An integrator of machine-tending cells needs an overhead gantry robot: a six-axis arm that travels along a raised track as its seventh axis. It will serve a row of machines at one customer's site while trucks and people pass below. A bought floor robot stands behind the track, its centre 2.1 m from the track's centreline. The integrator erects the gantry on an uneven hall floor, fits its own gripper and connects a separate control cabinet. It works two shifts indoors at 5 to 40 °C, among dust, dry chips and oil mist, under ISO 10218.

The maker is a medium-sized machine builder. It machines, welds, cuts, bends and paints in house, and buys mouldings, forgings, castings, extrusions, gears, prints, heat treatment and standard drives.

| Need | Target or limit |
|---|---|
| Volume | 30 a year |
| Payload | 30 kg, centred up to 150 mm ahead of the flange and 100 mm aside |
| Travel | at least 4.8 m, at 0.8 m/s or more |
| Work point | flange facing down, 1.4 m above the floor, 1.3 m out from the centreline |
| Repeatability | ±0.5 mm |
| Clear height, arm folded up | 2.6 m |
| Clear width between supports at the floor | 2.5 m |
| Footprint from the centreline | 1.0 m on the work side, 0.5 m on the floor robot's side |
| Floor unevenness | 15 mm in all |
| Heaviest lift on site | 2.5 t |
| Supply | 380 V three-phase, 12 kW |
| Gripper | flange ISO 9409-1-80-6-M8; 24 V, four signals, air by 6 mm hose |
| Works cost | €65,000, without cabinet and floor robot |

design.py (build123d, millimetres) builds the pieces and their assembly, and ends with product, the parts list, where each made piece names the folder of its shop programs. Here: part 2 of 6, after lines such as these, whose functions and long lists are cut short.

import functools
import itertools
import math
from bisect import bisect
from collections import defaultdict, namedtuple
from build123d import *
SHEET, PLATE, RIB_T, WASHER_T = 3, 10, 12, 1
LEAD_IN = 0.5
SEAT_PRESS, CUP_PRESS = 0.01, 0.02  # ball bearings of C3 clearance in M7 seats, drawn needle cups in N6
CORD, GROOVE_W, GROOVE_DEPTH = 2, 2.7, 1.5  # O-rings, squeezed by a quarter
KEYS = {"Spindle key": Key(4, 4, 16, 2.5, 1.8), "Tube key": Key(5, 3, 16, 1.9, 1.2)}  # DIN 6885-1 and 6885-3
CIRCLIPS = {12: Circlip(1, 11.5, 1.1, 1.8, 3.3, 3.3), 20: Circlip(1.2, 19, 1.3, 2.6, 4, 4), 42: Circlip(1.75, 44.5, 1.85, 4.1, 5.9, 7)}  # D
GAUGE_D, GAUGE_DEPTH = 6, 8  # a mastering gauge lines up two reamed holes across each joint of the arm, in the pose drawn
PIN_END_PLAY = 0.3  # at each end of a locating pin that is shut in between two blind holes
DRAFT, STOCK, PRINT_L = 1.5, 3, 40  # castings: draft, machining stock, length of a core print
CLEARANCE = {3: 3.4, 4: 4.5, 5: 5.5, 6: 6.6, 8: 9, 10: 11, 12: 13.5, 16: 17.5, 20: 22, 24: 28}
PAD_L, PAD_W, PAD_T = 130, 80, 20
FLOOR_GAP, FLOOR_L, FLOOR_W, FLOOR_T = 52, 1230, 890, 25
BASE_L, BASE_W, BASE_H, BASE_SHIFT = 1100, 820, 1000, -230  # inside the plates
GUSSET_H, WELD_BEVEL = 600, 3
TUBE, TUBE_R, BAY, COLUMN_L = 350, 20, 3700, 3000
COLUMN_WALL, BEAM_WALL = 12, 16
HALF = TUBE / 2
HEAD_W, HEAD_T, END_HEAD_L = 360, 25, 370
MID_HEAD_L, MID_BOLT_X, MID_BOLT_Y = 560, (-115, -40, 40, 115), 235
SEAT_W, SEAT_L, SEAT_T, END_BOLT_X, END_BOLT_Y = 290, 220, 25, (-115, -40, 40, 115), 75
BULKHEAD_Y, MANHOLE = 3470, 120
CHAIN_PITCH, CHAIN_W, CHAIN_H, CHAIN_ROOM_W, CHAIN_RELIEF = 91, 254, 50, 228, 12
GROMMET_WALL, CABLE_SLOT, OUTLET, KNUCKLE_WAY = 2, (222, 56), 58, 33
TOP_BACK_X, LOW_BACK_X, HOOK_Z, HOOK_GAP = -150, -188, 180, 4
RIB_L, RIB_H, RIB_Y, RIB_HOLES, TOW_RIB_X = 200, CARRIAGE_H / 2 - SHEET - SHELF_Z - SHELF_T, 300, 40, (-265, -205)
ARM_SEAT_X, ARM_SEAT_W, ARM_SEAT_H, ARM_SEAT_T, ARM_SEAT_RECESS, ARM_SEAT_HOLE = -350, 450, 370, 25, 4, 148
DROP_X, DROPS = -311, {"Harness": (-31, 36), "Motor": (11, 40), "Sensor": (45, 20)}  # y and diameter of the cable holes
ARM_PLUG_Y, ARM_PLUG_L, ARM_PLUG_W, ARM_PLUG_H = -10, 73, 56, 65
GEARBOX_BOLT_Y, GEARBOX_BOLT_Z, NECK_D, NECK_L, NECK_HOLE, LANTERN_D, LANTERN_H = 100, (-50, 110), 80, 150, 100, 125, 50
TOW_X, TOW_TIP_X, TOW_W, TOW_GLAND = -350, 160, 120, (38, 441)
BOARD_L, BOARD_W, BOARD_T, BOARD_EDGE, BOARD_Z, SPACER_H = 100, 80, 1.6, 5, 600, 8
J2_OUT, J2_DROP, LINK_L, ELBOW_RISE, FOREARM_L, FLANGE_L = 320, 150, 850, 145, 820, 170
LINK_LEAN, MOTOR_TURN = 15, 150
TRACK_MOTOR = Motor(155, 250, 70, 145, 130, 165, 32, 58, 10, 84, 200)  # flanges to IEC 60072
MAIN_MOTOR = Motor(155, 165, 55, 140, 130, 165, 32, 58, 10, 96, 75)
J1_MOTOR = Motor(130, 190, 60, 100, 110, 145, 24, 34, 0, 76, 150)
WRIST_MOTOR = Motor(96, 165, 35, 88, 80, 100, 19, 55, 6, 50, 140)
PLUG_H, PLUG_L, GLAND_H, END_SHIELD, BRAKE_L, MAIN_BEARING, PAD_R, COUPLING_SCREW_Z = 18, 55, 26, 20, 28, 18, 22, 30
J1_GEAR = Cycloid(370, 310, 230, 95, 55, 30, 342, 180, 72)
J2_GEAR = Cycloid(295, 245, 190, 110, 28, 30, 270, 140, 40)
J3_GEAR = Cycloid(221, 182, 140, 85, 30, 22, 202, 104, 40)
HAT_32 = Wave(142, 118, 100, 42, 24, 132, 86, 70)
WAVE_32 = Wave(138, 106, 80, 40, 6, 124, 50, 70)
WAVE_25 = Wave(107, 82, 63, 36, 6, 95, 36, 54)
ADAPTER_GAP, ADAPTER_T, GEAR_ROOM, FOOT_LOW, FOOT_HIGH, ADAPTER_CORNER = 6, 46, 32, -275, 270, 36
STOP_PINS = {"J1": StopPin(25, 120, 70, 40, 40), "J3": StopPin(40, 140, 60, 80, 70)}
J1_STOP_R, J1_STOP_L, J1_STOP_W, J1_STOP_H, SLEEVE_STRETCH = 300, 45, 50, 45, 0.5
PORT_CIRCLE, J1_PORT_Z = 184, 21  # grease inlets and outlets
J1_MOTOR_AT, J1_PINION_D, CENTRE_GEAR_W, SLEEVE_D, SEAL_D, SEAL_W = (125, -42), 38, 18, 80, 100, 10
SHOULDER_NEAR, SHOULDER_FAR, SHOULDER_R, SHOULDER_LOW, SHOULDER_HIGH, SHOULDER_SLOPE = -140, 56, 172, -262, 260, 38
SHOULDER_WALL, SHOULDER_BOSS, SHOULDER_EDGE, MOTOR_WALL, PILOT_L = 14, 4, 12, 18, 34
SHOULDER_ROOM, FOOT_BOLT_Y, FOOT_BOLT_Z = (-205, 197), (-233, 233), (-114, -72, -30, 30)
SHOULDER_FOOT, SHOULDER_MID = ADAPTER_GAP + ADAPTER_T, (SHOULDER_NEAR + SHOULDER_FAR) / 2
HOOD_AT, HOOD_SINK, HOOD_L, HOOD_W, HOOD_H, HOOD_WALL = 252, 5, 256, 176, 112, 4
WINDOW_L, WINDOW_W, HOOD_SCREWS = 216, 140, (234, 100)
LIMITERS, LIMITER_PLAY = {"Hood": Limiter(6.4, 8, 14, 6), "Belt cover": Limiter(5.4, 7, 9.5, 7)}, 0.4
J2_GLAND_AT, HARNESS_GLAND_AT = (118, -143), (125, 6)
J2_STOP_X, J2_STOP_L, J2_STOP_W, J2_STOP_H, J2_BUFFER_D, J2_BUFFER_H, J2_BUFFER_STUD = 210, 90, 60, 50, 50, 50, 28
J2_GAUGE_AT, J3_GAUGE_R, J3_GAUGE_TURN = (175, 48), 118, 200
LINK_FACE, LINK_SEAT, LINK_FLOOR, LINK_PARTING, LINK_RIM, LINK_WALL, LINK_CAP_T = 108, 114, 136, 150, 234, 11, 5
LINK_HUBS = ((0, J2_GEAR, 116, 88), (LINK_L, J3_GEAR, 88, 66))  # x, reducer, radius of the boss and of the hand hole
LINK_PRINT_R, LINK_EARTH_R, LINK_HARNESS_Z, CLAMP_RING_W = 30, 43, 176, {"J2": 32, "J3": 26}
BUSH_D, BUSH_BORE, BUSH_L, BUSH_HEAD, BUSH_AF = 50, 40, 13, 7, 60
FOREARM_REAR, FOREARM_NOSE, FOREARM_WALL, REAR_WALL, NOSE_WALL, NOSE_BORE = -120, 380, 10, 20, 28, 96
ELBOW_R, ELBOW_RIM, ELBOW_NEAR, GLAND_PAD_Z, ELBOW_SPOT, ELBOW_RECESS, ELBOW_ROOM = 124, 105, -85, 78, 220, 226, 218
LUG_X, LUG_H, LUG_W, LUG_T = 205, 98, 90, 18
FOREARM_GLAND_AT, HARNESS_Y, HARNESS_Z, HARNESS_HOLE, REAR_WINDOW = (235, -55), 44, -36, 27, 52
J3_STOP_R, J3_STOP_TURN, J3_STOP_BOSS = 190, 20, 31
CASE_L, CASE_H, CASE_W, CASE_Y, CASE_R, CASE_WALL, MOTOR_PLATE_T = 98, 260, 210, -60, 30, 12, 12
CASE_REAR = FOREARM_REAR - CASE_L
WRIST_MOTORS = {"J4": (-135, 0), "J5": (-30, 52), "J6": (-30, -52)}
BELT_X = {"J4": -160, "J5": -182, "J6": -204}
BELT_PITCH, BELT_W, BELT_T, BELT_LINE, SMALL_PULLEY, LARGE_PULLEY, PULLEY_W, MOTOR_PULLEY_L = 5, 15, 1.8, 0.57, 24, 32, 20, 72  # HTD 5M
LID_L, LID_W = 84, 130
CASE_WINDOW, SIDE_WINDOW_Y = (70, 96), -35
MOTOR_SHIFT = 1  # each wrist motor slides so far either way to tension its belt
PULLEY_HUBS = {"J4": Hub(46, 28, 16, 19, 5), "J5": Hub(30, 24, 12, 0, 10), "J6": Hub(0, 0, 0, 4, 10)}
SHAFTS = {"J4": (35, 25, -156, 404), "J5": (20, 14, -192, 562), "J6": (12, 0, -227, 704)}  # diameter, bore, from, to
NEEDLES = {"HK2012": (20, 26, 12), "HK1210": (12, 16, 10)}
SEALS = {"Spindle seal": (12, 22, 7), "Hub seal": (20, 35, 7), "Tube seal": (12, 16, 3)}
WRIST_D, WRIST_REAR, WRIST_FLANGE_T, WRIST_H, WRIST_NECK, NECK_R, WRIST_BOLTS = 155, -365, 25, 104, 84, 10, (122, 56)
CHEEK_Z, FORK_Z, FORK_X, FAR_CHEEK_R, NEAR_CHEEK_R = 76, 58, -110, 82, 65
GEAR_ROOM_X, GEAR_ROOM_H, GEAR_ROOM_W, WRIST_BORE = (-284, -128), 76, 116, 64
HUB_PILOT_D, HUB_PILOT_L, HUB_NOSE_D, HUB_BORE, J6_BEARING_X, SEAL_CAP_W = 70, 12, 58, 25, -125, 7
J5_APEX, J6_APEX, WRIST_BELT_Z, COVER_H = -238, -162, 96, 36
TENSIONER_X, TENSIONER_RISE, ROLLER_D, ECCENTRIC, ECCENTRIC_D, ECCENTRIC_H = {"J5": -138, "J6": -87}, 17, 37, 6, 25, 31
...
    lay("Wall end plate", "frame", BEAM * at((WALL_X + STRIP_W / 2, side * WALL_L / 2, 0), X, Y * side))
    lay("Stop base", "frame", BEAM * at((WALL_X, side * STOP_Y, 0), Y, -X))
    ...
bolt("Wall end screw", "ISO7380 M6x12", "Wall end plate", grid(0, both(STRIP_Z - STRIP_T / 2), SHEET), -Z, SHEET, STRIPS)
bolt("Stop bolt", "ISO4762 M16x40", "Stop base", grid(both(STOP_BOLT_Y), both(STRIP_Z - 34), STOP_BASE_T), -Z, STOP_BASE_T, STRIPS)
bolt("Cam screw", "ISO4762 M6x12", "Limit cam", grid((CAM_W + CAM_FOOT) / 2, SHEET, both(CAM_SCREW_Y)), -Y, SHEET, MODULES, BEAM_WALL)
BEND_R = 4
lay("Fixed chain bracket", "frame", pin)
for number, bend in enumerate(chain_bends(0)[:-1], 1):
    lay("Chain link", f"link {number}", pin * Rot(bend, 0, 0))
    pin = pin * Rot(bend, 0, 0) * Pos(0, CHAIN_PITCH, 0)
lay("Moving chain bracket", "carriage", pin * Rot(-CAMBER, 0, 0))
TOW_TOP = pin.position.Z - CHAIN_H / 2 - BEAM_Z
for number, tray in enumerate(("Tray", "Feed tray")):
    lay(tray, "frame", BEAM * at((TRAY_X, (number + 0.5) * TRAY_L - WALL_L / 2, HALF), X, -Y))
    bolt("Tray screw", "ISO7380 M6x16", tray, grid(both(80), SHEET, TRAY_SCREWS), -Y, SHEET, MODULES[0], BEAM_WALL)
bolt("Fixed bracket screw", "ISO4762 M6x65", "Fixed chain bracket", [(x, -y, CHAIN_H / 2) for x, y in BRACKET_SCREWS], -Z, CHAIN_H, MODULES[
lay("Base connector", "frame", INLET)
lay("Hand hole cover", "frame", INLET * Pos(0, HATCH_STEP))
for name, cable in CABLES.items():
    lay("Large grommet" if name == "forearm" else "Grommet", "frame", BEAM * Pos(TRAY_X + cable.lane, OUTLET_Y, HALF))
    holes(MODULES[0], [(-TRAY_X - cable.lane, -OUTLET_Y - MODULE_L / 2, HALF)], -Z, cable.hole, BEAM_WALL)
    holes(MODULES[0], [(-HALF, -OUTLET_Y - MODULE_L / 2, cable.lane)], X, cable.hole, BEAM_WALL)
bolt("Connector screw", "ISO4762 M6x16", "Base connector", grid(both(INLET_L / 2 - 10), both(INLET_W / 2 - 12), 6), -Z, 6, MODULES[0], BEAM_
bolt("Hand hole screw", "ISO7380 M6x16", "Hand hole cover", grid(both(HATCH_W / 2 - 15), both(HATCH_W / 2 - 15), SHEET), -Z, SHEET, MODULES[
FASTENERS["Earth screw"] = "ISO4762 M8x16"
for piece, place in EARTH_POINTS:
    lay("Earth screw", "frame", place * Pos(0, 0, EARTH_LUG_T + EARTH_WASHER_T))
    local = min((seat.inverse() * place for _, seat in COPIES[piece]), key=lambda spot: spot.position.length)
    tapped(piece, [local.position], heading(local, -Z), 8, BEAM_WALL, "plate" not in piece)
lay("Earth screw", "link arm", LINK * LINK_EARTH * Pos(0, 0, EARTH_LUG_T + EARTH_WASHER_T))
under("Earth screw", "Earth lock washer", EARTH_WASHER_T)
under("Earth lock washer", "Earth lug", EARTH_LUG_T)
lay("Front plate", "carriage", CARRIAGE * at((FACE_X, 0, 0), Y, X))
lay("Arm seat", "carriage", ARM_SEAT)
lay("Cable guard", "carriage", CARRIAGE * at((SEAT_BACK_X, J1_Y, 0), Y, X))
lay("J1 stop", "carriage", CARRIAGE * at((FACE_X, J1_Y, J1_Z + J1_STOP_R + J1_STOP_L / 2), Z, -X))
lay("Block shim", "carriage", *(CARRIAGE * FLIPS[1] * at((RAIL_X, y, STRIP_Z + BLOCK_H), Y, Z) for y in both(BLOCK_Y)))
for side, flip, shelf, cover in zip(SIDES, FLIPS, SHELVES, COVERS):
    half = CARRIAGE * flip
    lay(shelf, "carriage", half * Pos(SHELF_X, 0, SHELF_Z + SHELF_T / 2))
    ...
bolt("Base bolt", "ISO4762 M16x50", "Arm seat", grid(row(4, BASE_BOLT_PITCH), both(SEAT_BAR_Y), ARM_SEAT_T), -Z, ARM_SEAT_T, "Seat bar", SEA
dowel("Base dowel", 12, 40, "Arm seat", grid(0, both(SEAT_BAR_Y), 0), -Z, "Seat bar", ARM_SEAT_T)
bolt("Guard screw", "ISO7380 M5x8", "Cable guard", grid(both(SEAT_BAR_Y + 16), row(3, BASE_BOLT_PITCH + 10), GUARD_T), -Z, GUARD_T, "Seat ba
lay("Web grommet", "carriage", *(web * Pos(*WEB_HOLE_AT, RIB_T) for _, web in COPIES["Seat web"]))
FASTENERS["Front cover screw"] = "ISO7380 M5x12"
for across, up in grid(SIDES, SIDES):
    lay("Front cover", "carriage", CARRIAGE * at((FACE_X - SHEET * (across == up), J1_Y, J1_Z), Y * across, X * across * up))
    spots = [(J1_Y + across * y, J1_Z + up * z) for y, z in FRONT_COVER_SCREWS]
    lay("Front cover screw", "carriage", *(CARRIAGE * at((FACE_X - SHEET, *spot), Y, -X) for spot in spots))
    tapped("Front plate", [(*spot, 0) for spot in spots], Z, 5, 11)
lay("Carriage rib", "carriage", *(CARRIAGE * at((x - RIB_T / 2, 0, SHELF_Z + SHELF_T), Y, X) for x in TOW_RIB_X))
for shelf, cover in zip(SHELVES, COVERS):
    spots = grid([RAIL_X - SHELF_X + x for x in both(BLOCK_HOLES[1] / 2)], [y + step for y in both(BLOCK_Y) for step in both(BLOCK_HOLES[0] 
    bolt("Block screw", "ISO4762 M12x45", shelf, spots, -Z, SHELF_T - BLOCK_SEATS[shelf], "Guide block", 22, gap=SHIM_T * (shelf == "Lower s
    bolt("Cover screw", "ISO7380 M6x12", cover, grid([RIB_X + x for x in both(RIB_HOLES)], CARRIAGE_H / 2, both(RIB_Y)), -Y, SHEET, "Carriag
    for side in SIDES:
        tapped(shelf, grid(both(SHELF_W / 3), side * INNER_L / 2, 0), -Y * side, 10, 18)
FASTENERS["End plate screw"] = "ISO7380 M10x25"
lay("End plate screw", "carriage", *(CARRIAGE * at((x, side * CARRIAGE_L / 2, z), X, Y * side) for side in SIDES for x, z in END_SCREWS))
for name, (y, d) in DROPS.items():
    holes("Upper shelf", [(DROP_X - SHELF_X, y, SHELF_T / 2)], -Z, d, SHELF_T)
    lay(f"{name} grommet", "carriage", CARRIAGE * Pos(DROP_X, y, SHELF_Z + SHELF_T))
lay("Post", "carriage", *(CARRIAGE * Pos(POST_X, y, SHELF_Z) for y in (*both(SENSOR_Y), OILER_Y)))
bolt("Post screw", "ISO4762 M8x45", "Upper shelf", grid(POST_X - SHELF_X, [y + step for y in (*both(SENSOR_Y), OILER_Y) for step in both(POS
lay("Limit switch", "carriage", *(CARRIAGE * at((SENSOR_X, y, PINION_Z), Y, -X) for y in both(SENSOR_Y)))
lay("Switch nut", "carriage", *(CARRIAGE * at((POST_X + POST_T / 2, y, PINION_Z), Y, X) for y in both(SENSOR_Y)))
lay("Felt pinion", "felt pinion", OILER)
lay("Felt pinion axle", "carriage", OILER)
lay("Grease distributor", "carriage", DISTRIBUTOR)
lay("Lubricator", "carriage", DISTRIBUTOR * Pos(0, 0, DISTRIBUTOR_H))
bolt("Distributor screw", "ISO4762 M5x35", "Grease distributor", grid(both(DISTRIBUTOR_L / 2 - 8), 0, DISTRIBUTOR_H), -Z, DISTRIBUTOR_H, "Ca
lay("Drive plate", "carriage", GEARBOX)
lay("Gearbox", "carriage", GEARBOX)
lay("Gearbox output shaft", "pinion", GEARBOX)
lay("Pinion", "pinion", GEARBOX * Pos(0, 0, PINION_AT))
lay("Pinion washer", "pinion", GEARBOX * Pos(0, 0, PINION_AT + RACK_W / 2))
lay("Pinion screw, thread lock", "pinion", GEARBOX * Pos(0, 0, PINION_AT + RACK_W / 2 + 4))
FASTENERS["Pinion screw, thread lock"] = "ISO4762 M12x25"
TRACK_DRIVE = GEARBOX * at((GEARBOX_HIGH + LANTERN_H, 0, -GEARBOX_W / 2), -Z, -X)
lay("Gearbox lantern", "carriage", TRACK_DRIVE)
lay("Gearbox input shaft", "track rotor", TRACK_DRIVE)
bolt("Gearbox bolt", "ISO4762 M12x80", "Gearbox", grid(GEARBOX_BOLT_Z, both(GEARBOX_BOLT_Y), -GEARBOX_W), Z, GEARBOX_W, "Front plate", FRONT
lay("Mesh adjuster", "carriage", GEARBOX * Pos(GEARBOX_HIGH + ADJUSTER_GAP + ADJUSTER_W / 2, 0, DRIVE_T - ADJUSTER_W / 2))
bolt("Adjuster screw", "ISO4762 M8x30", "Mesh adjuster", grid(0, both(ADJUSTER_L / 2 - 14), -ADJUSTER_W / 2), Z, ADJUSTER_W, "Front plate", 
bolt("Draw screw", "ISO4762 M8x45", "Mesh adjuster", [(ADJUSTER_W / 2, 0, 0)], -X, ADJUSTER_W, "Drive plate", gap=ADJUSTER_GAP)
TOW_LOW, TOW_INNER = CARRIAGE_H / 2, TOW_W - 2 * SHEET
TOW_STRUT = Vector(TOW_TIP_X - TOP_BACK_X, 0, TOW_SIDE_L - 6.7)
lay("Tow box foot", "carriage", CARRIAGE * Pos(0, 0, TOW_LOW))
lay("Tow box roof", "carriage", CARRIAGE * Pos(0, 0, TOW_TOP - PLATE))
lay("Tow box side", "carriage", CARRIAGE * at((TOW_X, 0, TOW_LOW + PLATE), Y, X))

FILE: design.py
lay("Tow box strut", "carriage", CARRIAGE * at((TOP_BACK_X, 0, TOW_LOW + PLATE), TOW_STRUT, TOW_STRUT.cross(Y)))
lay("Tow box wall", "carriage", CARRIAGE * at((0, -TOW_INNER / 2, 0), X, -Y))
lay("Tow box lid", "carriage", CARRIAGE * at((0, TOW_W / 2, 0), X, -Y))
bolt("Tow box screw", "ISO4762 M6x25", "Tow box foot", grid(TOW_RIB_X, both(RIB_HOLES), PLATE), -Z, PLATE, "Carriage rib", gap=SHEET)
holes("Top cover", grid(TOW_RIB_X, TOW_LOW, both(RIB_HOLES)), -Y, CLEARANCE[6], SHEET)
bolt("Tow lid screw", "ISO7380 M5x12", "Tow box lid", grid((TOW_X + 15, TOP_BACK_X - 20), TOW_LOW + PLATE / 2, 0), Z, SHEET, "Tow box foot")
bolt("Tow lid screw", "ISO7380 M5x12", "Tow box lid", grid((TOW_X + 15, TOP_BACK_X + 30), TOW_TOP - PLATE / 2, 0), Z, SHEET, "Tow box roof")
bolt("Moving bracket screw", "ISO4762 M6x60", "Moving chain bracket", grid(both(CHAIN_W / 2 - 7), (38, 62), -CHAIN_H / 2), Z, CHAIN_H, "Tow box roof", PLATE)
lay("Arm connector", "carriage", CARRIAGE * Pos(DROP_X, ARM_PLUG_Y, TOW_LOW + PLATE))
bolt("Arm connector screw", "ISO4762 M4x12", "Arm connector", grid(both(ARM_PLUG_W / 2 - 8), both(ARM_PLUG_L / 2 + 5), 4), -Z, 4, "Tow box foot", PLATE)
BOARD = CARRIAGE * at((TOW_X + PLATE + SPACER_H, 0, BOARD_Z), Z, X)
BOARD_SCREWS = grid(both(BOARD_L / 2 - BOARD_EDGE), both(BOARD_W / 2 - BOARD_EDGE), BOARD_T)
lay("Limit board", "carriage", BOARD)
lay("Board spacer", "carriage", *(BOARD * Pos(x, y, -SPACER_H) for x, y, _ in BOARD_SCREWS))
bolt("Board screw", "ISO4762 M3x16", "Limit board", BOARD_SCREWS, -Z, BOARD_T, "Tow box side", PLATE, gap=SPACER_H)

# Shoulder, link arm and forearm. A reducer's z runs from its output face to its input.
HOOD = Pos(J2_OUT, -J2_DROP, SHOULDER_MID) * Rot(0, 0, -SHOULDER_SLOPE) * at((-HOOD_AT, SHOULDER_R - HOOD_SINK, 0), -X, Y)
ELBOW = FOREARM * Pos(0, -ELBOW_RISE)
J1_DRIVE = SHOULDER * axial(SHOULDER_FOOT, *J1_MOTOR_AT, -1) * Rot(0, 0, 90)
J2_DRIVE = SHOULDER * Pos(J2_OUT, -J2_DROP, SHOULDER_NEAR) * Rot(0, 0, MOTOR_TURN)
J3_DRIVE = ELBOW * Pos(0, 0, ELBOW_NEAR) * Rot(0, 0, MOTOR_TURN)
lay("J1 adapter", "shoulder", SHOULDER * axial(ADAPTER_GAP))
lay("Sleeve seal", "shoulder", SHOULDER * axial(ADAPTER_GAP + GEAR_ROOM))
lay("Shoulder", "shoulder", SHOULDER)
lay("Hood", "shoulder", SHOULDER * HOOD)
lay("Link arm", "link arm", LINK)
lay("J2 stop", "link arm", LINK * Pos(J2_STOP_X, 0, LINK_FACE - J2_STOP_H))
lay("J2 buffer", "link arm", *(where("J2 stop") * at((0, side * J2_STOP_W / 2, J2_STOP_H / 2), X, Y * side) for side in SIDES))
lay("Forearm", "forearm", FOREARM)
J3_STOP_AT = (J3_STOP_R * cos(J3_STOP_TURN), J3_STOP_R * sin(J3_STOP_TURN) - ELBOW_RISE)
for (axis, stop_pin), piece, mouth in zip(STOP_PINS.items(), ("J1 adapter", "Forearm"), (at((FOOT_LOW, 0, ADAPTER_T / 2), Y, -X), Pos(*J3_STOP_AT, ELBOW_RIM))):
    holes(piece, [mouth.position], heading(mouth, -Z), stop_pin.d - CUP_PRESS, stop_pin.sunk, reamed=True)
    FASTENERS[f"{axis} stop pin"] = f"ISO2338 {stop_pin.d}x{stop_pin.length}"
    for name, z in (("pin", -stop_pin.sunk), ("sleeve", stop_pin.length - stop_pin.sunk - stop_pin.sleeve_l - 2)):
        lay(f"{axis} stop {name}", COPIES[piece][0][0], where(piece) * mouth * Pos(0, 0, z))
for axis, place, case_body, output_body in (("J1", SHOULDER * axial(ADAPTER_GAP - J1_GEAR.flange_at - J1_GEAR.flange_t), "shoulder", "carriage"),
                                            ("J2", LINK * at((0, 0, LINK_SEAT), X, -Z), "shoulder", "link arm"), ("J3", ELBOW * at((0, 0, LINK_SEAT), X, -Z), "forearm", "link arm")):
    gear = {"J1": J1_GEAR, "J2": J2_GEAR, "J3": J3_GEAR}[axis]
    lay(f"{axis} reducer case", case_body, place)
    lay(f"{axis} reducer carrier", output_body, place)
    lay(f"{axis} lip seal", case_body, place * Pos(0, 0, 8))
    lay(f"{axis} case O-ring", case_body, place * Pos(0, 0, gear.flange_at + gear.flange_t + 2 * CORD))
    lay(f"{axis} main bearing", case_body, place * Pos(0, 0, 18), place * Pos(0, 0, gear.length - 22))
lay("J1 centre gear", "J1 centre gear", where("J1 reducer case") * Pos(0, 0, J1_GEAR.length + 1))
for axis, drive in (("J1", J1_DRIVE), ("J2", J2_DRIVE), ("J3", J3_DRIVE)):
    lay(f"{axis} input gear", f"{axis} rotor", drive)
    lay("J1 motor O-ring" if axis == "J1" else "Main motor O-ring", COPIES[f"{axis} reducer case"][0][0], drive * Pos(0, 0, GROOVE_DEPTH / 2))
for coupling in ("Gearbox input shaft", "J2 input gear", "J3 input gear"):
    set_screw("Coupling screw", coupling, COUPLING_SCREW_Z, MAIN_MOTOR.shaft, MAIN_MOTOR.shaft + 18, 8)
holes("Gearbox lantern", [(LANTERN_D / 2, 0, COUPLING_SCREW_Z)], -X, 10, LANTERN_D / 2)
bolt("J1 case screw", "ISO4762 M12x50", "J1 reducer case", circle(12, J1_GEAR.case_circle, J1_GEAR.flange_at), Z, J1_GEAR.flange_t, "J1 adapter")
bolt("J2 case screw", "ISO4762 M12x50", "J2 reducer case", circle(12, J2_GEAR.case_circle, J2_GEAR.flange_at), Z, J2_GEAR.flange_t, "Shoulder")
bolt("J3 case screw", "ISO4762 M10x45", "J3 reducer case", circle(12, J3_GEAR.case_circle, J3_GEAR.flange_at), Z, J3_GEAR.flange_t, "Forearm")
bolt("J1 output screw", "ISO4762 M16x50", "Arm seat", circle(9, J1_GEAR.output_circle, 0, 5), Z, ARM_SEAT_T - ARM_SEAT_RECESS, "J1 reducer carrier")
for axis, (x, gear, _, _), m, length in zip(CLAMP_RING_W, LINK_HUBS, (16, 12), (55, 50)):
    lay(f"{axis} clamp ring", "link arm", LINK * Pos(x, 0, LINK_FLOOR))
    bolt(f"{axis} output screw", f"ISO4762 M{m}x{length}", f"{axis} clamp ring", circle(12, gear.output_circle, PLATE), -Z, PLATE, f"{axis} reducer carrier", gap=LINK_FLOOR - LINK_SEAT)
    holes("Link arm", [(x + u, v, z) for u, v, z in circle(12, gear.output_circle, LINK_FLOOR)], -Z, CLEARANCE[m], LINK_FLOOR - LINK_SEAT)
bolt("Shoulder bolt", "ISO4762 M16x50", "J1 adapter", grid(FOOT_BOLT_Y, FOOT_BOLT_Z, 0), Z, ADAPTER_T, "Shoulder", sink=22)
dowel("Shoulder dowel", 10, 24, "J1 adapter", grid(FOOT_BOLT_Y, sum(FOOT_BOLT_Z[1:3]) / 2, ADAPTER_T), Z, "Shoulder", diamond="Shoulder diamond pin")
bolt("Hood screw", "ISO4762 M6x16", "Hood", grid(both(HOOD_SCREWS[0] / 2), both(HOOD_SCREWS[1] / 2), LIMITERS["Hood"].grip), -Z, LIMITERS["Hood"].grip, "Shoulder",
     washer=WASHER_T, hole=LIMITERS["Hood"].d + LIMITER_PLAY)
bolt("J2 stop screw", "ISO4762 M12x60", "J2 stop", grid(both(J2_STOP_L / 2 - 14), both(J2_STOP_W / 2 - 14), 0), Z, J2_STOP_H, "Link arm", LINK_FLOOR - LINK_FACE, sink=13)
dowel("J2 stop dowel", 16, 32, "J2 stop", [(0, 0, J2_STOP_H)], Z, "Link arm")
tapped("J2 stop", [(0, J2_STOP_W / 2, J2_STOP_H / 2)], -Y, 10, J2_STOP_W, True)
for cap, (x, _, boss, hole) in zip(("Shoulder cap", "Elbow cap"), LINK_HUBS):
    lay(cap, "link arm", LINK * Pos(x, 0, LINK_RIM))
    bolt("Link cap screw", "ISO7380 M6x16", cap, circle(6, boss + hole - 4, LINK_CAP_T), -Z, LINK_CAP_T, "Link arm")
    holes(cap, [(0, 0, LINK_CAP_T)], -Z, BUSH_D + 0.5, LINK_CAP_T)
    under(cap, "Harness bush", -LINK_CAP_T)
    under(cap, "Bush nut", BUSH_HEAD)

# Belt case and the three concentric shafts
lay("Belt case", "forearm", FOREARM * axial(CASE_REAR))
lay("Motor plate", "forearm", FOREARM * axial(CASE_REAR - MOTOR_PLATE_T))
CASE_WINDOWS = [at((x, y, CASE_L / 2 - 3), Z, out) for x, y, out in ((CASE_Y + CASE_H / 2, 0, X), (SIDE_WINDOW_Y, CASE_W / 2, Y), (CASE_Y - CASE_H / 2, 0, -X))]
lay("Inspection lid", "forearm", *(where("Belt case") * window for window in CASE_WINDOWS))
JUNCTION = FOREARM * axial(CASE_REAR - MOTOR_PLATE_T, HARNESS_Y, 0, -1)
JUNCTION_L, JUNCTION_W, JUNCTION_H = 150, 36, 55
lay("Motor junction box", "forearm", JUNCTION)
CASE_BOLTS = grid([y - 20 for y in row(3, 60)], both(72), CASE_L - CASE_WALL)
bolt("Belt case screw", "ISO4762 M8x25", "Belt case", CASE_BOLTS, Z, CASE_WALL, "Forearm")
dowel("Belt case dowel", 6, 16, "Belt case", grid(0, both(72), CASE_L), Z, "Forearm", diamond="Belt case diamond pin")
bolt("Motor plate screw", "ISO4762 M5x25", "Motor plate", grid((34, -110), both((CASE_W - CASE_WALL) / 2), 0) + grid(CASE_Y - (CASE_H - CASE_WALL) / 2, both(65), 0), Z, MOTOR_PLATE_T, "Belt case")
dowel("Motor plate dowel", 6, 16, "Motor plate", grid(-135, both((CASE_W - CASE_WALL) / 2), MOTOR_PLATE_T), Z, "Belt case")
bolt("Inspection lid screw", "ISO7380 M5x12", "Inspection lid", grid(both(LID_L / 2 - 14), both(LID_W / 2 - 10), SHEET), -Z, SHEET, "Belt case", CASE_WALL)
bolt("Junction box screw", "ISO4762 M5x16", "Motor junction box", grid(0, both(JUNCTION_L / 2 + 7), 6), -Z, 6, "Motor plate", MOTOR_PLATE_T)
holes("Belt case", [(HARNESS_Y, 0, CASE_L)], -Z, HARNESS_HOLE, CASE_WALL)
holes("Motor plate", [(HARNESS_Y, 0, MOTOR_PLATE_T)], -Z, HARNESS_HOLE, MOTOR_PLATE_T)
WRIST_DRIVES = {}
for axis, (y, z) in WRIST_MOTORS.items():
    WRIST_DRIVES[axis] = FOREARM * axial(CASE_REAR - MOTOR_PLATE_T, y, z) * Rot(0, 0, -90 if z else 180)
    lay(f"{axis} shaft", f"{axis} shaft", FOREARM * axial(SHAFTS[axis][2]))
    lay(f"{axis} shaft pulley", f"{axis} shaft", FOREARM * axial(BELT_X[axis]) * Rot(0, 0, 90))
    lay("Motor pulley", f"{axis} rotor", WRIST_DRIVES[axis] * Pos(0, 0, 7))
    lay("Short motor belt" if z else "Long motor belt", "forearm", FOREARM * axial(BELT_X[axis]) * Rot(0, 0, math.degrees(math.atan2(z, y))))
    hub = PULLEY_HUBS[axis]
    keyed(f"{axis} shaft pulley", hub.key_z, SHAFTS[axis][0])
    set_screw(f"{axis} pulley screw", f"{axis} shaft pulley", hub.screw_z, SHAFTS[axis][0], hub.d if hub.screw_z > PULLEY_W / 2 else 50, hub.screw_l)
set_screw("Motor pulley screw", "Motor pulley", 6, WRIST_MOTOR.shaft, 38, 5)


def bearing(size, place, inner_body, outer_body):
    lay(f"Bearing {size} inner ring", inner_body, place)
    lay(f"Bearing {size} outer ring", outer_body, place)


bearing("6907", FOREARM * axial(FOREARM_REAR - BEARINGS["6907"][2]), "J4 shaft", "forearm")
NEEDLE_SEATS = defaultdict(list)  # shaft: [(diameter, from, to)]
TIP_NEEDLE_Z = SHAFTS["J5"][3] - SHAFTS["J5"][2] - NEEDLES["HK1210"][2]
for size, shaft, z, seal_w in (("HK2012", "J4 shaft", 0, 0), ("HK1210", "J5 shaft", 0, 0), ("HK1210", "J5 shaft", TIP_NEEDLE_Z, SEALS["Tube seal"][2])):
    lay(f"Needle bearing {size}", shaft, where(shaft) * Pos(0, 0, z))
    NEEDLE_SEATS[shaft].append((NEEDLES[size][1] - CUP_PRESS, z - seal_w, z + NEEDLES[size][2]))
lay("Needle bearing HK1210", "forearm", FOREARM * axial(CASE_REAR - NEEDLES["HK1210"][2]))  # the J6 shaft floats here
under("J5 shaft", "Tube seal", SEALS["Tube seal"][2] - TIP_NEEDLE_Z)

# Wrist
J4_OUTPUT_X = FOREARM_NOSE + HAT_32.length
HUB_L = FOREARM_L + WRIST_REAR - J4_OUTPUT_X + RECESS
GEAR_SEAT = BEVEL_BACK + GEAR_SHIM
SEAL_Z = GEAR_SEAT + BEARINGS["6001"][2] + 1.5
J5_BEARING_X = J5_APEX - HOLLOW_BACK - GEAR_SHIM - CIRCLIPS[20].thick - BEARINGS["6004"][2]
HUB_SEAT = HUB_L + J5_BEARING_X - WRIST_REAR
HUB_SEAL_Z, HUB_END = HUB_SEAT - SEALS["Hub seal"][2] - 3, math.ceil(HUB_SEAT + BEARINGS["6004"][2] + 5)
TOOL_L = FLANGE_L - HAND_SEAT - WAVE_25.length + RECESS
for axis, place, fixed, turning, fast in (("J4", FOREARM * axial(J4_OUTPUT_X, way=-1) * Rot(0, 0, 90), "forearm", "wrist", "J4 shaft"), ("J5", WRIST * Pos(0, 0, J5_OUTPUT_Z), "wrist", "swing", "J5 input"),
                                          ("J6", WRIST * axial(HAND_SEAT + WAVE_25.length, way=-1), "swing", "flange", "J6 input")):
    lay(f"{axis} reducer housing", fixed, place)
    lay(f"{axis} flexspline", turning, place)
    lay(f"{axis} wave generator", fast, place)
lay("J4 collar", "forearm", FOREARM * axial(FOREARM_NOSE + HAT_32.flange_t))
lay("Wrist hub", "wrist", FOREARM * axial(J4_OUTPUT_X - RECESS))
lay("Wrist housing", "wrist", WRIST)
lay("Swing body", "swing", WRIST)
lay("J6 housing", "swing", WRIST * axial(0))
lay("J6 collar", "swing", WRIST * axial(HAND_SEAT + WAVE_25.flange_t))
lay("Tool flange", "flange", WRIST * axial(FLANGE_L - TOOL_L))
lay("J5 belt cover", "wrist", WRIST * Pos(0, 0, CHEEK_Z))
lay("J6 belt cover", "wrist", WRIST * at((0, 0, -CHEEK_Z), X, -Z))
for (axis, x), side in zip(TENSIONER_X.items(), (1, -1)):
    lay(f"{axis} belt", "wrist", WRIST * Pos(0, 0, side * WRIST_BELT_Z))
    lay("Tensioner eccentric", "wrist", WRIST * at((x, TENSIONER_RISE, side * CHEEK_Z), X, Z * side))
    lay("Tensioner pulley", f"{axis} tensioner", WRIST * Pos(x, TENSIONER_RISE, side * WRIST_BELT_Z))
bolt("Tensioner screw", "ISO4762 M5x30", "Tensioner eccentric", [(ECCENTRIC, 0, ECCENTRIC_H)], -Z, ECCENTRIC_H, "Wrist housing", sink=9)
SPINDLES = {"J5 spindle": WRIST * at((J5_APEX, 0, 0), -X, Z), "J6 spindle": WRIST * at((J6_APEX, 0, 0), -X, -Z), "J6 idler": WRIST * at((0, 0, 0), X, -Z)}
for body, place in SPINDLES.items():
    lay("Bearing cartridge", "wrist", place)
    for piece, z in (("Spindle", 0), ("Bevel gear", 0), ("Wrist pulley", WRIST_BELT_Z)):
        lay(piece, body, place * Pos(0, 0, z) * Rot(0, 0, 180 / BEVEL_TEETH))
    for z in (GEAR_SEAT, CHEEK_Z + CARTRIDGE_T - BEARINGS["6001"][2]):
        bearing("6001", place * Pos(0, 0, z), body, "wrist")
lay("Wrist pulley", "J5 input", WRIST * Pos(0, 0, WRIST_BELT_Z))
lay("Hollow bevel gear", "J5 shaft", WRIST * at((J5_APEX, 0, 0), -Z, -X))
lay("Bevel gear", "J6 shaft", WRIST * at((J6_APEX, 0, 0), -Z, -X))
lay("Bevel gear", "J6 input", WRIST * at((0, 0, 0), -Z, X))
bearing("6001", WRIST * axial(GEAR_SEAT), "J6 input", "swing")
bearing("6901", WRIST * axial(J6_BEARING_X), "J6 shaft", "wrist")
bearing("6004", WRIST * axial(J5_BEARING_X), "J5 shaft", "wrist")
bearing("6812", WRIST * Pos(0, 0, SWING_NEAR), "wrist", "swing")
holes("Wrist housing", [(FORK_X, 0, 0)], -X, SPINDLE_WAY, FORK_X - GEAR_ROOM_X[1])

# Each long shaft is located in the wrist, by circlips at the bearing next to its gear; a shim behind every gear sets the mesh
for axis, size, x in (("J5", "6004", J5_BEARING_X), ("J6", "6901", J6_BEARING_X)):
    for face, way in ((x, -1), (x + BEARINGS[size][2], 1)):
        circlip(SHAFTS[axis][0], f"{axis} shaft", FOREARM_L + face - SHAFTS[axis][2], way)
circlip(SPINDLE_D, "J6 shaft", FOREARM_L + J6_APEX - GEAR_SEAT - SHAFTS["J6"][2], -1)
circlip(BEARINGS["6004"][1], "Wrist hub", HUB_SEAT + BEARINGS["6004"][2], 1)
for wheel, kind, back, d, screw_l in (("Bevel gear", "Gear", BEVEL_BACK, SPINDLE_D, 10), ("Hollow bevel gear", "Hollow gear", HOLLOW_BACK, SHAFTS["J5"][0], 6)):
    under(wheel, f"{kind} shim", -back)
    keyed(wheel, back - 10, d)
    set_screw(f"{kind} screw", wheel, BEVEL_BACK - 7, d, BEVEL_HUB, screw_l)
keyed("Wrist pulley", -2, SPINDLE_D)
keyed("J4 wave generator", HAT_32.length + 5, SHAFTS["J4"][0])
set_screw("Wrist pulley screw", "Wrist pulley", 0, SPINDLE_D, 38, 10)
set_screw("J4 hub screw", "J4 wave generator", HAT_32.length + 9, SHAFTS["J4"][0], 50, 6)

# The gears run in two closed rooms, half filled with fluid grease: one in the wrist housing and one in the swing body
spigot_ring("Hub O-ring", "Wrist hub", HUB_PILOT_D, HUB_L + HUB_PILOT_L / 2)
spigot_ring("Cartridge O-ring", "Bearing cartridge", CARTRIDGE_D, (FORK_Z + CHEEK_Z) / 2)
spigot_ring("J6 housing O-ring", "J6 housing", SPIGOT_D, SWING_FRONT - 8)
under("Wrist hub", "Hub seal", -HUB_SEAL_Z)
for piece in ("Bearing cartridge", "J6 housing"):
    for body, place in COPIES[piece]:
        lay("Spindle seal", body, place * at((0, 0, SEAL_Z + SEALS["Spindle seal"][2]), X, -Z))
lay("Sealing cap", "wrist", WRIST * axial(J6_BEARING_X + BEARINGS["6901"][2]))
COLLAR_L = {gear: gear.length - gear.flange_t - RECESS - 1 for gear in (HAT_32, WAVE_25)}
TIE_SCREWS = [(x, y, z) for x, y, z in circle(8, WAVE_25.case_circle, COLLAR_L[WAVE_25]) if abs(x) > abs(y)]  # these go on into the swing body
for axis, gear, count, size, base in (("J4", HAT_32, 12, "ISO4762 M5x45", "Forearm"), ("J6", WAVE_25, 8, "ISO4762 M5x35", "J6 housing")):
    bolt(f"{axis} collar screw", size, f"{axis} collar", [p for p in circle(count, gear.case_circle, COLLAR_L[gear]) if p not in TIE_SCREWS], -Z, COLLAR_L[gear], base, sink=7, gap=gear.flange_t)
    holes(f"{axis} reducer housing", circle(count, gear.case_circle, gear.length), -Z, CLEARANCE[5], gear.flange_t)
dowel("J4 dowel", 6, 16, "J4 reducer housing", circle(2, HAT_32.case_circle, HAT_32.length), Z, "Forearm", diamond="J4 diamond pin")
bolt("J5 housing screw", "ISO4762 M5x16", "J5 reducer housing", circle(12, WAVE_32.case_circle, WAVE_32.length), -Z, WAVE_32.flange_t, "Wrist housing", CHEEK_Z - FORK_Z)
bolt("J4 output screw", "ISO4762 M6x35", "Wrist hub", circle(12, HAT_32.output_circle, HUB_L), -Z, HUB_L - RECESS, "J4 flexspline", 12, sink=8)
bolt("J5 output screw", "ISO4762 M6x20", "Swing body", circle(12, WAVE_32.output_circle, SWING_FLOOR), Z, J5_OUTPUT_Z - SWING_FLOOR, "J5 flexspline", 12)
bolt("J6 output screw", "ISO4762 M6x16", "Tool flange", circle(6, WAVE_25.output_circle, TOOL_L - TOOL_BORE_L), -Z, TOOL_L - TOOL_BORE_L - RECESS, "J6 flexspline", 12)
bolt("Wrist bolt", "ISO4762 M10x45", "Wrist housing", grid(WRIST_REAR + WRIST_FLANGE_T, both(WRIST_BOLTS[0] / 2), both(WRIST_BOLTS[1] / 2)), -X, WRIST_FLANGE_T, "Wrist hub")
holes("Wrist hub", [(-WRIST_BOLTS[0] / 2, 0, HUB_L)], -Z, 6, 8 + PIN_END_PLAY, reamed=True)
holes("Wrist housing", [(WRIST_REAR, -WRIST_BOLTS[0] / 2, 0)], X, 6.02, 8 + PIN_END_PLAY, reamed=True)
lay("Wrist diamond pin", "wrist", WRIST * at((WRIST_REAR - 8, -WRIST_BOLTS[0] / 2, 0), Z, X))
bolt("Cartridge screw", "ISO4762 M5x16", "Bearing cartridge", circle(4, CARTRIDGE_CIRCLE, CHEEK_Z + CARTRIDGE_T), -Z, CARTRIDGE_T, "Wrist housing")
bolt("J6 housing screw", "ISO4762 M5x90", "J6 collar", TIE_SCREWS, -Z, COLLAR_L[WAVE_25], "Swing body", sink=7,
     gap=WAVE_25.flange_t + HAND_SEAT - SWING_FRONT)
holes("J6 housing", [(x, y, HAND_SEAT) for x, y, _ in TIE_SCREWS], -Z, CLEARANCE[5], HAND_SEAT - SWING_FRONT)
COVER_SCREWS = {"J5 belt cover": grid((-92, -185), both(36), COVER_H), "J6 belt cover": grid((-52, -122), both(36), COVER_H)}
for cover, spots in COVER_SCREWS.items():
    bolt("Belt cover screw", "ISO4762 M5x16", cover, spots, -Z, COVER_H, "Wrist housing", sink=COVER_H - LIMITERS["Belt cover"].grip,
         washer=WASHER_T, hole=LIMITERS["Belt cover"].d + LIMITER_PLAY)
for cover in LIMITERS:
    under(f"{cover} screw", f"{cover} sleeve", WASHER_T)
tapped("Tool flange", circle(6, TOOL_CIRCLE, TOOL_L), -Z, 8, 14)
holes("Tool flange", circle(1, TOOL_CIRCLE, TOOL_L, 0), -Z, TOOL_PIN, 10, reamed=True)

# Mastering holes: in line across J1, J2, J3 and J5, and side by side for a two-pin gauge at J4 and J6
LINK_GAUGES = [Vector(J2_GAUGE_AT), Vector(LINK_L + J3_GAUGE_R * cos(J3_GAUGE_TURN), J3_GAUGE_R * sin(J3_GAUGE_TURN))]

for piece, mouth, along, depth in (
        ("J1 stop", (J1_STOP_L / 2, 0, ADAPTER_GAP + ADAPTER_T / 2), -X, J1_STOP_L), ("J1 adapter", (FOOT_HIGH, 0, ADAPTER_T / 2), -X, GAUGE_DEPTH),
        *(("Link arm", spot + Z * z, along, LINK_PARTING - LINK_FACE) for spot in LINK_GAUGES for z, along in ((LINK_RIM, -Z), (LINK_FACE, Z))),
        ("Shoulder", point(SHOULDER.inverse() * LINK, LINK_GAUGES[0] + Z * (SHOULDER_FAR - SHOULDER_BOSS)), -Z, GAUGE_DEPTH),
        ("Forearm", point(FOREARM.inverse() * LINK, LINK_GAUGES[1] + Z * ELBOW_RIM), -Z, GAUGE_DEPTH),
        ("J4 collar", (-WRIST_D / 2, 0, COLLAR_L[HAT_32] - 7), X, GAUGE_DEPTH), ("Wrist hub", (-WRIST_D / 2, 0, 8), X, GAUGE_DEPTH),
        ("Wrist housing", (SWING_R - 5, 0, -CHEEK_Z), Z, CHEEK_Z - FORK_Z), ("Swing body", (SWING_R - 5, 0, SWING_NEAR), Z, GAUGE_DEPTH),
        ("J6 collar", (-HAND_D / 2, 0, COLLAR_L[WAVE_25] - 7), X, GAUGE_DEPTH), ("Tool flange", (-TOOL_D / 2, 0, 8), X, GAUGE_DEPTH)):
    holes(piece, [mouth], along, GAUGE_D, depth, reamed=True)
tapped("Forearm", grid(LUG_X, LUG_H, both(LUG_W / 3)), -Y, 8, 16)  # for the tool's valves and hose

# Motors: kind, body, place, and the way its swivelling plug points
MOTOR_KINDS = {"Track": TRACK_MOTOR, "J1": J1_MOTOR, "Main": MAIN_MOTOR, "Wrist": WRIST_MOTOR}
MOTOR_FLANGE = 12
MOTORS = {"track": ("Track", "carriage", TRACK_DRIVE, -X), "J1": ("J1", "shoulder", J1_DRIVE, Z), "J2": ("Main", "shoulder", J2_DRIVE, X), "J3": ("Main", "forearm", J3_DRIVE, X),
          **{axis: ("Wrist", "forearm", place, way) for (axis, place), way in zip(WRIST_DRIVES.items(), (Z, -X, X))}}
PLUGS = {}
for axis, (kind, body, place, way) in MOTORS.items():
    motor = MOTOR_KINDS[kind]
    for part in ("motor", "stator", "brake", "encoder"):
        lay(f"{kind} {part}", body, place)
    lay(f"{kind} rotor", f"{axis} rotor", place)
    PLUGS[axis] = place * at((0, motor.frame / 2, -motor.socket), way, Y)
    lay("Motor plug", body, PLUGS[axis])
for kind, size, bases, wall in (("Track", "ISO4762 M10x25", "Gearbox lantern", 14), ("J1", "ISO4762 M8x25", "J1 adapter", 0),
                                ("Main", "ISO4762 M10x30", ("Shoulder", "Forearm"), MOTOR_WALL)):
    bolt(f"{kind} motor screw", size, f"{kind} motor", circle(4, MOTOR_KINDS[kind].circle, -MOTOR_FLANGE), Z, MOTOR_FLANGE, bases, wall)
bolt("Wrist motor screw", "ISO4762 M5x25", "Wrist motor", circle(4, WRIST_MOTOR.circle, -MOTOR_FLANGE), Z, MOTOR_FLANGE, "Motor plate", MOTOR_PLATE_T, washer=WASHER_T, hole=5 + 2 * MOTOR_SHIFT)
under("Wrist motor screw", "Wrist motor washer", WASHER_T)

# Cable glands and grease plugs. Every screw of carriage and arm is set in medium thread lock, which also seals the plugs and the motor screws of J1 to J3
PORTS = [("J1 adapter", (0, side * J1_GEAR.flange_d / 2, J1_PORT_Z), Y * side, (J1_GEAR.flange_d - J1_GEAR.body_d) / 2 + 1) for side in SIDES]
for piece, centre in (("Shoulder", (J2_OUT, -J2_DROP, SHOULDER_NEAR)), ("Forearm", (0, -ELBOW_RISE, ELBOW_NEAR))):
    PORTS += [(piece, Vector(centre) + spot, -Z, MOTOR_WALL) for spot in circle(2, PORT_CIRCLE, 0, MOTOR_TURN)]
for piece, x, outside, inside in (("Wrist housing", (J5_APEX + J6_APEX) / 2, WRIST_H, GEAR_ROOM_H), ("Swing body", 0, 2 * SWING_R, SWING_ROOM)):
    PORTS += [(piece, (x, side * outside / 2, 0), Y * side, (outside - inside) / 2 + 1) for side in SIDES]
for name, m, piece, mouth, out, wall in (("Motor cable gland", 25, "Tow box side", (TOW_GLAND[0], TOW_GLAND[1] - TOW_LOW - PLATE, 0), -Z, PLATE),
                                         ("Motor cable gland", 25, "Shoulder", (*J2_GLAND_AT, SHOULDER_NEAR), -Z, SHOULDER_WALL + SHOULDER_BOSS),
                                         ("Harness gland", 32, "Shoulder", (*HARNESS_GLAND_AT, SHOULDER_FAR), Z, SHOULDER_WALL + SHOULDER_BOSS),
                                         ("Harness gland", 32, "Forearm", (*FOREARM_GLAND_AT, GLAND_PAD_Z), Z, REAR_WALL), *(("Grease plug", 14, *port) for port in PORTS)):
    tapped(piece, [mouth], -out, m, wall, True)
    lay(name, COPIES[piece][0][0], where(piece) * at(mouth, X, out))

# Floor robot
MATE = at((*MATE_AT, 0), -Y, -X)
MATE_LINK_AT = MATE * Pos(*MATE_SHOULDER) * Rot(0, 0, 90 + MATE_LEAN)
MATE_ARM_AT = MATE_LINK_AT * Pos(MATE_LINK, 0) * Rot(0, 0, -91 - MATE_LEAN)
lay("Floor robot base", "frame", at((*MATE_AT, 0), -Y, Z))
lay("Floor robot column", "frame", MATE)
lay("Floor robot balancer", "frame", MATE * at((540, 610, 310), Z, -X * cos(14) + Y * sin(14)))
lay("Floor robot link", "frame", MATE_LINK_AT)
lay("Floor robot arm", "frame", MATE_ARM_AT)
lay("Floor robot wrist", "frame", MATE_ARM_AT * Pos(MATE_ARM, -40))
lay("Floor robot hand", "frame", MATE_ARM_AT * axial(MATE_ARM, -40))
lay("Floor robot large drive", "frame", MATE * at((60, 500, -130), X, Y), MATE * at((*MATE_SHOULDER, -70), X, -Z), MATE_ARM_AT * at((0, 0, -150), X, -Z))
lay("Floor robot small drive", "frame", *(MATE_ARM_AT * axial(-170, y, z, -1) for y, z in ((100, 0), (-40, 0))))


# ---------------------------------------------------------------- shared features


def section(x, y0, y1, z0, z1, n, mid, slope, side):
    """The outline across X at x: y0 to y1 wide at height mid, z0 to z1 high. n: 2 an ellipse, 3 full, 6 nearly square; (above, below) if they differ. Both halves lean in from mid by slope, the draft."""
    y, half, edges = (y0 + y1) / 2, (y1 - y0) / 2, []
    for high, power in zip((z1 - mid, z0 - mid), n if isinstance(n, tuple) else (n, n)):
        if abs(high) < 1e-6:
            edges.append(Edge.make_line((x, y1, mid), (x, y0, mid)))
            continue
        lean = min(slope * abs(high), 0.6 * half)
        turns = [k * math.pi / 400 for k in range(401)]
        rise = [abs(math.sin(t)) ** (2 / power) if 0 < k < 400 else 0 for k, t in enumerate(turns)]
        fine = [Vector(x, y + (half - lean * r) * math.copysign(abs(math.cos(t)) ** (2 / power), math.cos(t)), mid + high * r) for t, r in zip(turns, rise)]
        run = [0, *itertools.accumulate((b - a).length for a, b in zip(fine, fine[1:]))]
        spots = [(bisect(run, s := run[-1] * k / 12) - 1, s) for k in range(1, 12)]
        points = [fine[0], *(fine[i] + (fine[i + 1] - fine[i]) * ((s - run[i]) / (run[i + 1] - run[i])) for i, s in spots), fine[-1]]
        ways = [Vector(0, -lean, way * high).normalized() * (run[-1] / 12) for way in (1, -1)]
        edges.append(Edge.make_spline(points, ways, parameters=list(range(13)), scale=False))
    return Wire([edges[side < 0], Edge.make_line((x, y0, mid), (x, y1, mid))] if side else edges)


def rounded(s, depth, how):
    """Rows that close the end s over depth: a "dome", a barrel about "y" or "z" (which narrows at its tip, for draft), or "flat" with an edge of that radius."""
    x, y0, y1, z0, z1, n, mid = s
    y, out = (y0 + y1) / 2, []
    for f in (0.12, 0.2, 0.3, 0.4, 0.5, 0.6, 0.7, 0.8, 0.87, 0.93, 0.97, 0.99, 1):
        fy, fz = {"dome": (f, f), "y": (1, f), "z": (f, 1 - (1 - f) ** 4 * 1.3), "flat": (1, 1)}[how]
        edge = abs(depth) * (1 - f) * (how == "flat")
        out.append((x + depth * (1 - math.sqrt(1 - f * f)), y + (y0 - y) * fy + edge, y + (y1 - y) * fy - edge, mid + (z0 - mid) * fz + edge, mid + (z1 - mid) * fz - edge, n, mid))
    return out


def even(rows):
    """Rows at even steps, on curves that pass through the given ones and never overshoot them: a loft through uneven sections bulges."""
    flat = [(*r[:5], *(r[5] if isinstance(r[5], tuple) else (r[5], r[5])), r[6]) for r in rows]
    steps = [math.hypot(b[0] - a[0], max(abs(v - u) for u, v in zip(a[1:5], b[1:5]))) for a, b in zip(flat, flat[1:])]
    rates = [[(v - u) / h for u, v in zip(a, b)] for a, b, h in zip(flat, flat[1:], steps)]
    slopes = [rates[0], *([2 * p * q / (p + q) if p * q > 0 else 0 for p, q in zip(a, b)] for a, b in zip(rates, rates[1:])), rates[-1]]
    out, count = [], min(max(round(sum(steps) / 15), 20), 40)
    for i in range(count):
        s, k = i * sum(steps) / (count - 1), 0
        while k < len(steps) - 1 and s > steps[k]:
            s, k = s - steps[k], k + 1
        t, h = s / steps[k], steps[k]
        r = [(1 + 2 * t) * (1 - t) ** 2 * a + t * (1 - t) ** 2 * h * p + t * t * (3 - 2 * t) * b + t * t * (t - 1) * h * q for a, b, p, q in zip(flat[k], flat[k + 1], slopes[k], slopes[k + 1])]
        out.append((*r[:5], (r[5], r[6]), r[7]))
    return out


def laid(rows, wall, start, end, past):
    rows = [(*r[:5], r[5] if len(r) > 5 else 2.5, r[6] if len(r) > 6 else (r[3] + r[4]) / 2) for r in rows]
    if wall:
        slope = lambda k, i: (rows[min(k + 1, len(rows) - 1)][i] - rows[max(k - 1, 0)][i]) / (rows[min(k + 1, len(rows) - 1)][0] - rows[max(k - 1, 0)][0])
        rows = [(r[0], *(r[i] + wall * math.hypot(1, slope(k, i)) * (1 if i % 2 else -1) for i in range(1, 5)), *r[5:]) for k, r in enumerate(rows)]
    for way, how in ((1, start), (-1, end)):
        first, rest = (rows[0], rows[1:]) if way > 0 else (rows[-1], rows[-2::-1])
        first = (first[0] + way * (wall if how else -past * bool(wall)), *first[1:])
        rows = ((rounded(first, way * max(how[0] - wall, 1), how[1]) if how else [first]) + rest)[::way]
    return even(rows)


def lofted(rows, wall=0.0, start=None, end=None, side=0, past=1.0, draft=1.5):
    """A smooth solid along X through rows (x, y0, y1, z0, z1, n, mid); n and mid may be left off; mid = z0 (a flat bottom) is for solid bodies with square or dome ends only.
    start, end: (depth, "dome", "y", "z" or "flat") closes that end inside the first or last x, round or with an edge radius, and the next row lies further in than depth; None cuts it square and leaves it open.
    With wall: the room inside, which runs past an open end. side: 1 or -1 gives only what lies above or below mid; a room then reaches 1 past it, so that a half shell is the one less the other."""
    rows = [(*r[:6], r[6] - side * bool(wall)) for r in laid(rows, wall, start, end, past)]
    near = [(rows[max(k - 1, 0)], rows[min(k + 1, len(rows) - 1)]) for k in range(len(rows))]
    steep = [min(math.hypot(1, max(abs(b[1] - a[1]), abs(b[2] - a[2])) / (b[0] - a[0])), 4) for a, b in near]
    return Solid.make_loft([section(*r, math.tan(math.radians(draft)) * s, side) for r, s in zip(rows, steep)])


def drill(piece):
    """Cuts a piece's hole series, keyways and grooves; threads are plain, at the major diameter."""
    for bore, mouths in HOLES[piece].items():
        with Locations(*(Plane(mouth, z_dir=-Vector(bore.along)) for mouth in mouths)):
            if bore.depth > bore.thread:
                Cylinder(bore.d / 2, bore.depth, align=BELOW, mode=Mode.SUBTRACT)
            if bore.tap:
                Cylinder(bore.tap / 2, bore.thread, align=BELOW, mode=Mode.SUBTRACT)
    for floor, (key, way) in KEYWAYS[piece].items():
        extrude(key_outline(key, Plane(floor, Z, way)), key.height, mode=Mode.SUBTRACT)
    for seat_d, floor_d, low, high in GROOVES[piece]:
        air = seat_d + math.copysign(1, seat_d - floor_d)
        turn([(floor_d / 2, low), (air / 2, low), (air / 2, high), (floor_d / 2, high)], mode=Mode.SUBTRACT)


def key_outline(key, plane=Plane.XY):
    with BuildSketch(plane) as sketch:
        SlotOverall(key.length, key.width)
    return sketch.sketch


def outline(corners, plane=Plane.XY):
    turn = sum(a[0] * b[1] - a[1] * b[0] for a, b in zip(corners, [*corners[1:], corners[0]]))
    with BuildSketch(plane) as sketch:
        Polygon(*(corners if turn > 0 else corners[::-1]), align=None)
    return sketch.sketch


def broken(profile):
    """A turned profile of (radius, z) in which a third number chamfers that corner."""
    corners = []
    for before, here, after in zip([profile[-1], *profile], profile, [*profile[1:], profile[0]]):
        if len(here) == 2:
            corners.append(here)
        else:
            corners += [tuple(h + (o - h) * here[2] / math.dist(here[:2], other[:2]) for h, o in zip(here[:2], other)) for other in (before, after)]
    return corners


def turn(profile, place=Location(), mode=Mode.ADD):
    revolve(outline(broken(profile), Plane(place * Plane.XZ.location)), Axis(point(place), heading(place)), mode=mode)


def disc(d, low, high, centre=(0, 0), mode=Mode.ADD):
    with Locations((*centre, low)):
        Cylinder(d / 2, high - low, align=ABOVE, mode=mode)


def bore(d, low, high, centre=(0, 0)):
    disc(d, low, high, centre, Mode.SUBTRACT)


def seat(d, mouth, floor, centre=(0, 0)):
    """A locating bore with its lead-in."""
    way = math.copysign(LEAD_IN, floor - mouth)
    turn([(0, mouth), (d / 2 + LEAD_IN, mouth), (d / 2, mouth + way), (d / 2, floor), (0, floor)], Pos(*centre), Mode.SUBTRACT)


def motor_seat(motor, mouth, floor, centre):
    """A motor's pilot bore, with the recess for its O-ring."""
    bore(motor.pilot + 2 * GROOVE_W, *sorted((mouth, mouth + math.copysign(GROOVE_DEPTH, floor - mouth))), centre)
    bore(motor.pilot, *sorted((mouth, floor)), centre)


def block(xs, ys, zs, mode=Mode.ADD):
    with Locations(tuple(sum(span) / 2 for span in (xs, ys, zs))):
        Box(*(abs(b - a) for a, b in (xs, ys, zs)), mode=mode)


def boss(r, root, tip, centre=(0, 0), mode=Mode.ADD):
    """A cast boss that has the radius r at its tip."""
    turn([(0, root), (r + abs(tip - root) * tan(DRAFT), root), (r, tip), (0, tip)], Pos(*centre), mode)


def drafted(sketch, low, high, mode=Mode.ADD):
    """From a sketch on the parting, so far down and up."""
    for amount in (-low, high):
        extrude(sketch, amount, taper=DRAFT, mode=mode)


def keyed_bore(motor, low, high):
    bore(motor.shaft, low, high)
    block(both(motor.key / 2), (0, motor.shaft / 2 + 3.3), (low, high), Mode.SUBTRACT)  # DIN 6885

def hub_bore(d, low, high):
    key = KEYS[key_for(d)]
    bore(d, low, high)
    block(both(key.width / 2), (0, d / 2 + key.hub), (low, high), Mode.SUBTRACT)


def folded(fold):
    """The section of a bent sheet."""
    inside = [Vector(p) for p in fold.line]
    normals = [(b - a).normalized().cross(Z) for a, b in zip(inside, inside[1:])]
    outside = [p + (m + n) * (SHEET / (1 + m.dot(n))) for p, m, n in zip(inside, [normals[0], *normals], [*normals, normals[-1]])]
    with BuildSketch() as sketch:
        with BuildLine():
            FilletPolyline(*inside, radius=BEND_R)
            FilletPolyline(*outside, radius=BEND_R + SHEET)
            Line(inside[0], outside[0])
            Line(inside[-1], outside[-1])
        make_face()
    return sketch.sketch


# ---------------------------------------------------------------- bases, columns and beam


def make_foot_pad():
    with BuildPart() as part:
        Box(PAD_L, PAD_W, PAD_T, align=ABOVE)
        drill("Foot pad")
    return part.part


def make_floor_plate():
    with BuildPart() as part:
        with BuildSketch():
            RectangleRounded(FLOOR_L, FLOOR_W, 15)
            with Locations((-BASE_SHIFT, 0)):
                Circle(MANHOLE / 2, mode=Mode.SUBTRACT)  # vents the column
        extrude(amount=FLOOR_T)
        drill("Floor plate")
    return part.part


def pyramid_plate(kind, length, shift=0):
    with BuildPart() as part:
        extrude(outline([(shift - length / 2, 0), (shift + length / 2, 0), (HALF, SLANT[kind]), (-HALF, SLANT[kind])]), PLATE)
    return part.part


def make_long_pyramid_plate():
    """Its upper edge is bevelled to lie flat on the column."""
    top = SLANT["long"] + WELD_BEVEL * BASE_H / SPREAD["long"]
    with BuildPart() as part:
        add(pyramid_plate("long", BASE_W))
        extrude(outline([(SLANT["long"], 0), (top, WELD_BEVEL), (top, PLATE), (SLANT["long"], PLATE)], Plane.YZ), HALF, both=True)
    return part.part


def make_short_pyramid_plate():
    return pyramid_plate("short", BASE_W)


def make_side_pyramid_plate():
    return pyramid_plate("side", BASE_L, BASE_SHIFT)


def gusset(kind):
    toe = SPREAD[kind] - 2 * PLATE
    with BuildPart() as part:
        extrude(outline(broken([(0, 0, 2 * PLATE), (toe, 0), (toe, 2 * PLATE), (3 * PLATE, GUSSET_H), (0, GUSSET_H)])), RIB_T)
    return part.part


def make_long_gusset():
    return gusset("long")


def make_short_gusset():
    return gusset("short")


def make_side_gusset():
    return gusset("side")


def square_tube(wall, plane=Plane.XY):
    with BuildSketch(plane) as sketch:
        RectangleRounded(TUBE, TUBE, TUBE_R)
        RectangleRounded(TUBE - 2 * wall, TUBE - 2 * wall, TUBE_R - wall, mode=Mode.SUBTRACT)
    return sketch.sketch


def column(piece):
    with BuildPart() as part:
        extrude(square_tube(COLUMN_WALL), COLUMN_L)
        drill(piece)
    return part.part


def make_end_column():
    return column("End column")


def make_middle_column():
    return column("Middle column")


def flat_plate(piece, width, length, thickness, corner=0, centre=(0, 0), cable_slot=None):
    with BuildPart() as part:
        with BuildSketch() as sketch:
            with Locations(centre):
                Rectangle(width, length)
            if corner:
                fillet(sketch.vertices(), corner)
            if cable_slot:
                with Locations(cable_slot):
                    SlotOverall(*CABLE_SLOT, mode=Mode.SUBTRACT)
        extrude(amount=thickness)
        drill(piece)
    return part.part


def make_end_head_plate():
    return flat_plate("End head plate", HEAD_W, END_HEAD_L, HEAD_T, PLATE)


def make_middle_head_plate():
    return flat_plate("Middle head plate", HEAD_W, MID_HEAD_L, HEAD_T, PLATE)


def make_end_beam_seat():
    return flat_plate("End beam seat", SEAT_W, SEAT_L, SEAT_T, PLATE)


def make_middle_beam_seat():
    return flat_plate("Middle beam seat", SEAT_W, MID_HEAD_L, SEAT_T, PLATE)
